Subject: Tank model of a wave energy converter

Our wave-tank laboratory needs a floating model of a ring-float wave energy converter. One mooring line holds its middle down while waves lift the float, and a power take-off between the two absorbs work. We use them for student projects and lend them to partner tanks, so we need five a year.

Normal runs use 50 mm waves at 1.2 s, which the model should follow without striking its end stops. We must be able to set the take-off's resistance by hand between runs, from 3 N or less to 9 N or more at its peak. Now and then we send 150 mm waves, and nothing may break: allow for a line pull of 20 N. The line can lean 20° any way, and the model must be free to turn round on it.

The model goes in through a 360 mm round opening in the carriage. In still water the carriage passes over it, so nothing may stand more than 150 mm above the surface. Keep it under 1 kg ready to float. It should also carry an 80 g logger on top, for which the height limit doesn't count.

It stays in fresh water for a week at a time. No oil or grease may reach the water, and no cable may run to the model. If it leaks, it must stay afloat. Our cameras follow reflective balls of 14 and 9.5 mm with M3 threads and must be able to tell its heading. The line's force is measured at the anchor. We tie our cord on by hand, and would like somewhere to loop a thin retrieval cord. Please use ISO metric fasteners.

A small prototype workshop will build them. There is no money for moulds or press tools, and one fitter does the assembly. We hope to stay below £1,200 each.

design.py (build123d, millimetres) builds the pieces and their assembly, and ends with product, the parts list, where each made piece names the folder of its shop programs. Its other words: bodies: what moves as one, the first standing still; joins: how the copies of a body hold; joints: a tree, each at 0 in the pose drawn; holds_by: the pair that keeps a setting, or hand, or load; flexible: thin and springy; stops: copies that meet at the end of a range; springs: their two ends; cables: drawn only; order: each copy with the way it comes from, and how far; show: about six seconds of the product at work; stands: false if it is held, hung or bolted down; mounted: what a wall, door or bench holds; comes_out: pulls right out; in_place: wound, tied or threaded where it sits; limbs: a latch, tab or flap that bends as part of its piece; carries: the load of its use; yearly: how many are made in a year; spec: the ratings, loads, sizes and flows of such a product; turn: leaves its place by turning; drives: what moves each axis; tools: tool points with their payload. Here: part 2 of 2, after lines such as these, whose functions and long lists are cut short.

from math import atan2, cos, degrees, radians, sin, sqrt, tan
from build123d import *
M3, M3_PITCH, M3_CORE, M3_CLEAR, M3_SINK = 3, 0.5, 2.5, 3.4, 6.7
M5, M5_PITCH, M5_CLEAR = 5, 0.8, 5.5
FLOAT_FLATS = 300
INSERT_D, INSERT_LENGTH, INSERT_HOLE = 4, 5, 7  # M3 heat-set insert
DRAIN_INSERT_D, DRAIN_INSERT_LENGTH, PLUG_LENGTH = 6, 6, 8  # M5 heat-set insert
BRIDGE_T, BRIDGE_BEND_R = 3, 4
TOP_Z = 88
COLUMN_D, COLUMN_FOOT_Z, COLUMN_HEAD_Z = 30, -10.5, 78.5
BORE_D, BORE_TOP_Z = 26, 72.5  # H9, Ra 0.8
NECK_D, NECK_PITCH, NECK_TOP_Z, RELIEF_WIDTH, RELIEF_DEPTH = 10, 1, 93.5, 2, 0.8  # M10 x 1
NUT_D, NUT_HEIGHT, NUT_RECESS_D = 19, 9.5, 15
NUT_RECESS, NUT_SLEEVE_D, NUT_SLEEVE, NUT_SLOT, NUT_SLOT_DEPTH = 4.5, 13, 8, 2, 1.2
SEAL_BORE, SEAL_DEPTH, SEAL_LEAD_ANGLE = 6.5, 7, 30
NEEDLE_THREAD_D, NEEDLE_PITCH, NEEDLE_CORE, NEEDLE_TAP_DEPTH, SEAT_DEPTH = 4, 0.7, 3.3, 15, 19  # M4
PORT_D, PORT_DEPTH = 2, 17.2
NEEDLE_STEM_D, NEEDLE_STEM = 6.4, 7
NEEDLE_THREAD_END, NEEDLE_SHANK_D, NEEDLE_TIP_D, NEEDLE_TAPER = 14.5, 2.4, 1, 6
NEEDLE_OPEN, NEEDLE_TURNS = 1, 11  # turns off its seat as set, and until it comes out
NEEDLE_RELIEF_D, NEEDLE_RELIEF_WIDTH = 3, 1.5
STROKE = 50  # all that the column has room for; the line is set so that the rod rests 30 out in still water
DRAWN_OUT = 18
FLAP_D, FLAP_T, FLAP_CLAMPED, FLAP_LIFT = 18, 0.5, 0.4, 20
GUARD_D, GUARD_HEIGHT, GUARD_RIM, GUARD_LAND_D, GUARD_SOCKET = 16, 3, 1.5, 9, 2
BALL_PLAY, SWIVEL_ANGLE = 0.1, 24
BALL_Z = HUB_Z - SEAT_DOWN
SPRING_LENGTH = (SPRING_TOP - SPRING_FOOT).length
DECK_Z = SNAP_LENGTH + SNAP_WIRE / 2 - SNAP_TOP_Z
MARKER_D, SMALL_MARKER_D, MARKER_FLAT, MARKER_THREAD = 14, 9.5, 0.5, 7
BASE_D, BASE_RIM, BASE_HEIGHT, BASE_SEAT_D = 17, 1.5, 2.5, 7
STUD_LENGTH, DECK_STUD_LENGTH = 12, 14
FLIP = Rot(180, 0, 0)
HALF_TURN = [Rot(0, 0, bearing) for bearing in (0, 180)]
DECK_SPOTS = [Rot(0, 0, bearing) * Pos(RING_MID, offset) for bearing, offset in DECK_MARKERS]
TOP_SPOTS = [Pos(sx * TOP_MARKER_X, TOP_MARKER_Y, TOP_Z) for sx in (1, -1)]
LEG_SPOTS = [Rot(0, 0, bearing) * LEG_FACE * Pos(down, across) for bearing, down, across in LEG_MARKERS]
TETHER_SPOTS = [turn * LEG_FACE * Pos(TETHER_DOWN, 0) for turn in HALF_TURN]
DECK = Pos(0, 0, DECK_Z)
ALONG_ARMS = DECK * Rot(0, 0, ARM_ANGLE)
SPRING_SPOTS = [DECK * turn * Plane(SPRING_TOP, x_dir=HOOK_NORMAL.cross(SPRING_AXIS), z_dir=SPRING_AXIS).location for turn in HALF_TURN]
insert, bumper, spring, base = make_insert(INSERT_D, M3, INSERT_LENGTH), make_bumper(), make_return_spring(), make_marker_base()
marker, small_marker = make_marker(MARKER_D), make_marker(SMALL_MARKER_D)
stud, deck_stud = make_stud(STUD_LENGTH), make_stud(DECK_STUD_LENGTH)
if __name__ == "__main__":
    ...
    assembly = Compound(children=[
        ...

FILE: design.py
        *[DECK * spot * Pos(0, 0, DECK_STUD_LENGTH - INSERT_LENGTH) * deck_stud for spot in DECK_SPOTS],  # Deck stud
        *[DECK * spot * Pos(0, 0, STUD_LENGTH - BRIDGE_T) * stud for spot in TOP_SPOTS + LEG_SPOTS],  # Frame stud
        *[DECK * spot * base for spot in DECK_SPOTS + TOP_SPOTS + LEG_SPOTS],  # Marker base
        *[DECK * spot * Pos(0, 0, BASE_HEIGHT) * marker for spot in DECK_SPOTS + TOP_SPOTS],  # Marker
        *[DECK * spot * Pos(0, 0, BASE_HEIGHT) * small_marker for spot in LEG_SPOTS],  # Small marker
    ])


def copies(name, first, last):
    return [f"{name}-{k}" for k in range(first, last + 1)]


def at_height(z):
    """A point on the column's axis, so far above the deck."""
    return [0, 0, DECK_Z + z]


def thread(male, d, pitch, start, end):
    """A thread along a piece's own z axis."""
    return {"male": male, "d": d, "pitch": pitch, "from": [0, 0, start], "to": [0, 0, end]}


def made(folder, material, finish, **more):
    return {"folder": folder, "material": material, "finish": finish, **more}


def stainless(name):
    return {"bought": name, "material": "stainless steel 316", "finish": "stainless steel"}


def facing(spot):
    """The way that a spot's face looks."""
    return [round(v, 4) for v in Plane(spot).z_dir]


UP, DOWN = [0, 0, 1], [0, 0, -1]
ACETAL, BLACK, ALLOY, BLACK_ANODISED = "acetal (POM)", "black plastic", "aluminium 6061-T6", "black anodised"
MARKER_THREADS = [thread(False, M3, M3_PITCH, 0, MARKER_THREAD)]
FLOAT_COPIES = [
    "Hull-1", "Hull bottom-1", *copies("Foam segment", 1, 8), *copies("Insert", 1, 11), *copies("Trim weight", 1, 4),
    *copies("Weight screw", 1, 4), *copies("Foot pad", 1, 2), "Bridge-1", *copies("Brace", 1, 2), *copies("Foot screw", 1, 4),
    *copies("Tether screw", 1, 2), *copies("Tether nut", 1, 2), "Collar-1", "Column-1", "Ring nut-1", "Rod guide-1",
    "Circlip-1", *copies("Return spring", 1, 2), *copies("Deck stud", 1, 3), *copies("Frame stud", 1, 4),
    *copies("Marker base", 1, 7), *copies("Marker", 1, 5), *copies("Small marker", 1, 2), "Drain insert-1", "Drain seal-1", "Drain plug-1",
]

product = {
    "name": "Wave energy converter, ring-float tank model",
    "yearly": 5,
    "pieces": {
        "Hull": made("hull", "PA12", "white paint"),
        "Hull bottom": made("hull_bottom", "PA12", "white paint"),
        "Foam segment": made("foam_segment", "foam", "light blue plastic"),  # closed-cell: the float stays up even if it floods
        "Trim weight": made("trim_weight", "stainless steel 316", "stainless steel"),
        "Foot pad": made("foot_pad", ACETAL, "dark grey plastic"),
        "Bridge": made("bridge", "aluminium 5052-H32", "aluminium", threads=[
            {"male": False, "d": M3, "pitch": M3_PITCH, "from": list(spot.position), "to": list((spot * Pos(0, 0, -BRIDGE_T)).position)}
            for spot in TOP_SPOTS + LEG_SPOTS]),
        "Brace": made("brace", "aluminium 5052-H32", "aluminium"),
        "Collar": made("collar", "PA12", BLACK),
        "Column": made("column", ALLOY, BLACK_ANODISED, threads=[
            thread(True, NECK_D, NECK_PITCH, NECK_TOP_Z, COLUMN_HEAD_Z + RELIEF_WIDTH),
            thread(False, NEEDLE_THREAD_D, NEEDLE_PITCH, NECK_TOP_Z - SEAL_DEPTH, NECK_TOP_Z - NEEDLE_TAP_DEPTH)]),
        "Ring nut": made("ring_nut", ALLOY, BLACK_ANODISED, threads=[thread(False, NECK_D, NECK_PITCH, -NUT_SLEEVE, NUT_HEIGHT - NUT_RECESS)]),
        # The needle is of a brown PTFE-filled acetal, which neither corrodes the column's wet thread nor seizes in it
        "Needle": made("needle", ACETAL, "#8a6d3b plastic", threads=[
            thread(True, NEEDLE_THREAD_D, NEEDLE_PITCH, -NEEDLE_THREAD_END, -NEEDLE_STEM - NEEDLE_RELIEF_WIDTH)]),
        "Rod guide": made("rod_guide", "PTFE", BLACK),  # a carbon-filled grade
        "Piston": made("piston", ALLOY, "aluminium"),
        "Valve flap": made("valve_flap", "silicone", "red rubber"),
        "Valve guard": made("valve_guard", ALLOY, "aluminium"),
        "Rod": made("rod", "stainless steel 316", "stainless steel"),
        "Bumper": made("bumper", "rubber EPDM", "black rubber"),
        "Crosshead": made("crosshead", ACETAL, BLACK),
        "Rod sleeve": made("rod_sleeve", ALLOY, BLACK_ANODISED),
        "Swivel ball": made("swivel_ball", "stainless steel 316", "stainless steel"),
        "Return spring": made("return_spring", "stainless steel 304", "stainless steel"),
        "Marker base": made("marker_base", ACETAL, BLACK),
        # The markers are plastic balls under reflective film
        "Marker": {"bought": "retro-reflective tracking marker 14 mm M3", "material": "ABS", "finish": "#9a98a4 plastic", "grams": 1.5, "threads": MARKER_THREADS},
        "Small marker": {"bought": "retro-reflective tracking marker 9.5 mm M3", "material": "ABS", "finish": "#9a98a4 plastic", "grams": 0.5, "threads": MARKER_THREADS},
        "Circlip": {**stainless("stainless internal circlip DIN 472 28x1.2"), "grams": 1.8, "flexible": True},
        "Piston seal": {"bought": "PTFE U-cup lip seal 26 x 20 x 3, unsprung", "material": "PTFE", "finish": "white plastic", "grams": 0.6, "flexible": True},
        "Seal retainer": {**stainless("stainless light spiral retaining ring, external, 20 x 0.5"), "grams": 0.3, "flexible": True},
        "Piston band": {"bought": "PTFE guide strip 2.5 x 1.55, cut for a 26 bore", "material": "PTFE", "finish": BLACK, "grams": 0.6, "flexible": True},
        "Line spring": {"bought": "stainless extension spring 1 x 7 x 92 with full loops, 0.5 N/mm, initial tension 8 N, 30 N at most",
                        "material": "stainless spring steel 301", "finish": "stainless steel", "grams": 9.6},
        "Snap link": {"bought": "stainless wire snap link 25 x 8 x 1.5", "material": "stainless steel 316", "finish": "stainless steel", "grams": 0.9},
        "Needle seal": {"bought": "ORING 4x1.5", "material": "rubber NBR"},
        "Insert": {"bought": "INSERT M3x5"},
        "Drain insert": {"bought": "INSERT M5x6"},
        "Drain seal": {"bought": "ORING 6x2", "material": "rubber EPDM"},
        "Drain plug": {**stainless("stainless flanged button-head screw M5x8"), "grams": 2.5, "threads": [thread(True, M5, M5_PITCH, 0, -PLUG_LENGTH)]},
        "Weight screw": stainless("ISO4762 M3x12"),
        "Piston screw": stainless("ISO4762 M3x12"),
        "Rod screw": stainless("ISO10642 M3x10"),
        "Crosshead screw": stainless("ISO4762 M3x8"),
        "Foot screw": stainless("ISO10642 M3x10"),
        "Tether screw": stainless("ISO7380 M5x10"),
        "Tether nut": {**stainless("ISO7040 M5"), "finish": "blackened steel"},
        "Deck stud": stainless("ISO4026 M3x14"),
        "Frame stud": stainless("ISO4026 M3x12"),
    },
    "bodies": {
        # Snap, line spring and ball swing in each other's eyes; a taut line keeps them in line, and the spring is drawn shut
        "mooring": ["Snap link-1", "Line spring-1", "Swivel ball-1"],
        "rod": ["Crosshead-1", *copies("Crosshead screw", 1, 2), "Rod sleeve-1", "Rod screw-1", "Rod-1", *copies("Bumper", 1, 2),
                "Valve guard-1", "Valve flap-1", "Piston-1", "Piston seal-1", "Seal retainer-1", "Piston band-1", "Piston screw-1"],
        "float": FLOAT_COPIES,  # the springs are listed here, but stretch between float and rod
        "needle": ["Needle-1", "Needle seal-1"],
    },
    # The ring nut, and the screws and studs that go into metal without a lock nut, also take threadlocker
    "joins": [
        ["Hull bottom-1", "Hull-1", "glue"],  # epoxy in the laps and the seam
        *[[foam, "Hull-1", "glue"] for foam in copies("Foam segment", 1, 8)],
        # The inserts are melted in and hold by their knurls
        *[[insert, "Hull-1", "press"] for insert in copies("Insert", 1, 7)],
        *[[insert, "Hull bottom-1", "press"] for insert in copies("Insert", 8, 11)],
        ["Drain insert-1", "Hull bottom-1", "press"],
        *[[brace, "Bridge-1", "weld"] for brace in copies("Brace", 1, 2)],  # TIG, in the slots, from outside
        ["Circlip-1", "Column-1", "snap"],  # closed with pliers, and let go in its groove
        ["Seal retainer-1", "Piston-1", "snap"],  # wound into its groove
        ["Piston band-1", "Piston-1", "snap"],  # spread at its split, and let go in its groove
        *[[bumper, "Rod-1", "press"] for bumper in copies("Bumper", 1, 2)],  # stretched on, and captive between the rod's fittings
        ["Line spring-1", "Swivel ball-1", "linked"],
        ["Snap link-1", "Line spring-1", "linked"],
    ],
    "joints": [
        {"name": "swivel", "type": "ball", "on": "mooring", "moves": "rod", "at": at_height(BALL_Z), "axis": UP,
         "range": {"tilt": [-SWIVEL_ANGLE, SWIVEL_ANGLE], "lean": [-SWIVEL_ANGLE, SWIVEL_ANGLE], "turn": [-180, 180]}, "holds_by": "load"},
        # The rod can also twist a little in its guide, against the springs
        {"name": "heave", "type": "slide", "on": "rod", "moves": "float", "at": at_height(COLUMN_FOOT_Z), "axis": UP,
         "range": [-DRAWN_OUT, STROKE - DRAWN_OUT], "holds_by": "load"},
        {"name": "throttle", "type": "screw", "on": "float", "moves": "needle", "at": at_height(NECK_TOP_Z), "axis": UP, "pitch": NEEDLE_PITCH,
         "range": [-360 * NEEDLE_OPEN, 360 * (NEEDLE_TURNS - NEEDLE_OPEN)], "comes_out": True, "holds_by": ["Needle seal-1", "Column-1"]},
    ],
    "stops": [
        {"joint": "heave", "at": -DRAWN_OUT, "between": ["Bumper-2", "Rod guide-1"]},
        {"joint": "heave", "at": STROKE - DRAWN_OUT, "between": ["Bumper-1", "Rod guide-1"]},
        {"joint": "throttle", "at": -360 * NEEDLE_OPEN, "between": ["Needle-1", "Column-1"]},
    ],
    "limbs": [
        {"name": "check valve", "of": "Valve flap-1", "box": [[GUARD_LAND_D / 2, -FLAP_D, -FLAP_T], [FLAP_D, FLAP_D, 2 * FLAP_T]],
         "at": [GUARD_LAND_D / 2, 0, 0], "axis": [0, 1, 0], "range": [0, FLAP_LIFT]},
    ],
    "springs": [
        {"copy": f"Return spring-{k + 1}", "from": ["float", list(spot.position)], "to": ["rod", list((spot * Pos(0, 0, SPRING_LENGTH)).position)]}
        for k, spot in enumerate(SPRING_SPOTS)
    ],
    "order": [
        {"put": ["Hull-1"]},
        {"put": copies("Insert", 1, 7), "from": UP, "travel": 10},
        {"put": copies("Foam segment", 1, 8), "from": DOWN, "travel": 40},
        {"group": "bottom", "steps": [
            {"put": ["Hull bottom-1"]},
            {"put": [*copies("Insert", 8, 11), "Drain insert-1"], "from": DOWN, "travel": 25}]},
        {"put": ["@bottom"], "from": DOWN, "travel": 20},
        # The port stays open until the epoxy has cured and the seam has held 0.05 bar under water.
        {"put": ["Drain seal-1"], "from": DOWN, "travel": 10},
        {"put": ["Drain plug-1"], "from": DOWN, "travel": 15},
        {"put": copies("Trim weight", 1, 4), "from": DOWN, "travel": 20},
        {"put": copies("Weight screw", 1, 4), "from": DOWN, "travel": 25},
        {"put": copies("Foot pad", 1, 2), "from": UP, "travel": 10},
        {"group": "frame", "steps": [
            {"put": ["Bridge-1"]},
            {"put": copies("Brace", 1, 2), "from": DOWN, "travel": 60},
            {"put": ["Collar-1"], "path": [[0, 0, -10], [0, -60, 0]]},
            {"put": ["Column-1"], "from": DOWN, "travel": 110},
            {"put": ["Ring nut-1"], "from": UP, "travel": 15},
            {"group": "valve", "steps": [
                {"put": ["Needle-1"]},
                {"put": ["Needle seal-1"], "from": DOWN, "travel": 20}]},
            {"put": ["@valve"], "from": UP, "travel": 30},
            {"group": "piston", "steps": [
                {"put": ["Piston-1"]},
                {"put": ["Piston seal-1"], "from": DOWN, "travel": 10},
                {"put": ["Seal retainer-1"], "from": DOWN, "travel": 10},
                {"put": ["Piston band-1"], "from": UP, "travel": 10}]},
            {"group": "swivel", "steps": [
                {"put": ["Crosshead-1"]},
                {"put": ["Swivel ball-1"], "from": UP, "travel": 35}]},
            {"group": "plunger", "steps": [
                {"put": ["Rod-1"]},
                {"put": ["Rod sleeve-1"], "from": DOWN, "travel": 10},
                {"put": ["Rod screw-1"], "from": DOWN, "travel": 15},
                {"put": ["@swivel"], "from": DOWN, "travel": 15},
                {"put": copies("Crosshead screw", 1, 2), "from": UP, "travel": 15},
                {"put": ["Bumper-2"], "from": UP, "travel": 85},
                {"put": ["Rod guide-1"], "from": UP, "travel": 65},
                {"put": ["Bumper-1"], "from": UP, "travel": 10},
                {"put": ["Valve guard-1"], "from": UP, "travel": 10},
                {"put": ["Valve flap-1"], "from": UP, "travel": 10},
                {"put": ["@piston"], "from": UP, "travel": 15},
                {"put": ["Piston screw-1"], "from": UP, "travel": 25}]},
            {"put": ["@plunger"], "from": DOWN, "travel": 70},
            {"put": ["Circlip-1"], "path": [[0, 0, -12], [-40, 0, 0]]},  # the rod passes between its lugs
            # Each spring is hooked into its brace, stretched, and hooked into the crosshead
            *[{"put": [f"Return spring-{k + 1}"], "from": facing(turn * ALONG_ARMS * Rot(0, 90, 0)), "travel": 20} for k, turn in enumerate(HALF_TURN)],
            *[{"put": [f"Tether screw-{k + 1}"], "from": facing(spot), "travel": 12} for k, spot in enumerate(TETHER_SPOTS)],
            *[{"put": [f"Tether nut-{k + 1}"], "from": facing(spot * FLIP), "travel": 7} for k, spot in enumerate(TETHER_SPOTS)]]},
        {"put": ["@frame"], "from": UP, "travel": 80},
        {"put": copies("Foot screw", 1, 4), "from": UP, "travel": 15},
        {"put": copies("Deck stud", 1, 3) + copies("Frame stud", 1, 2), "from": UP, "travel": 15},
        {"put": copies("Marker base", 1, 5), "from": UP, "travel": 15},
        {"put": copies("Marker", 1, 5), "from": UP, "travel": 15},
        *[{"put": [copy], "from": facing(spot), "travel": 15}
          for k, spot in enumerate(LEG_SPOTS) for copy in (f"Frame stud-{k + 3}", f"Marker base-{k + 6}", f"Small marker-{k + 1}")],
        {"put": ["Line spring-1"], "in_place": "opened"},
        {"put": ["Snap link-1"], "in_place": "opened"},
    ],
    "show": [
        {"move": {"throttle": 360}, "seconds": 0.6},
        {"move": {"heave": 31, "swivel.tilt": 14}, "seconds": 1},
        {"move": {"heave": -17, "swivel.tilt": -10}, "seconds": 1.2},
        {"move": {"heave": 31, "swivel.tilt": 4, "swivel.lean": 14, "swivel.turn": 25}, "seconds": 1.2},
        {"move": {"heave": -17, "swivel.tilt": -3, "swivel.lean": -10, "swivel.turn": -15}, "seconds": 1.2},
        {"move": {"heave": 0, "swivel.tilt": 0, "swivel.lean": 0, "swivel.turn": 0}, "seconds": 0.8},
    ],
    "drives": [],  # the waves move it: it has no motor
    # No supply rail, board or lead is on board. The markers are passive; cameras, anchor and load cell belong to the tank.
    # The stroke follows from the tracked position, less the line spring's stretch; the damper's force is the load cell's, less the return springs'.
    "cables": [],
    "tools": [{"on": "Bridge-1", "at": at_height(TOP_Z), "payload_kg": 0.08}],  # it has no tool: a logger tied to the top's slots, with the trim weights left out
    "carries": [{"on": ["Hull-1"], "newtons": 20, "way": UP}],  # the waves' lift, against the line
    # It floats, and the tank's line holds the snap; on a bench it rests on its keel with the rod home
    "stands": False,
    "mounted": ["Snap link-1"],
    "spec": {
        "grams": 800,
        "size": [FLOAT_FLATS, FLOAT_FLATS, None],
        # The air is sucked in, not pressed
        "flows": [{"of": "air", "bar": 0.4, "in": [0, COLUMN_D / 2 - PORT_D, DECK_Z + NECK_TOP_Z - PORT_DEPTH], "out": at_height(BORE_TOP_Z - 2),
                   "open": {"throttle": 720}, "shut": {"throttle": -360 * NEEDLE_OPEN}, "bore": 0.4}],
    },
}
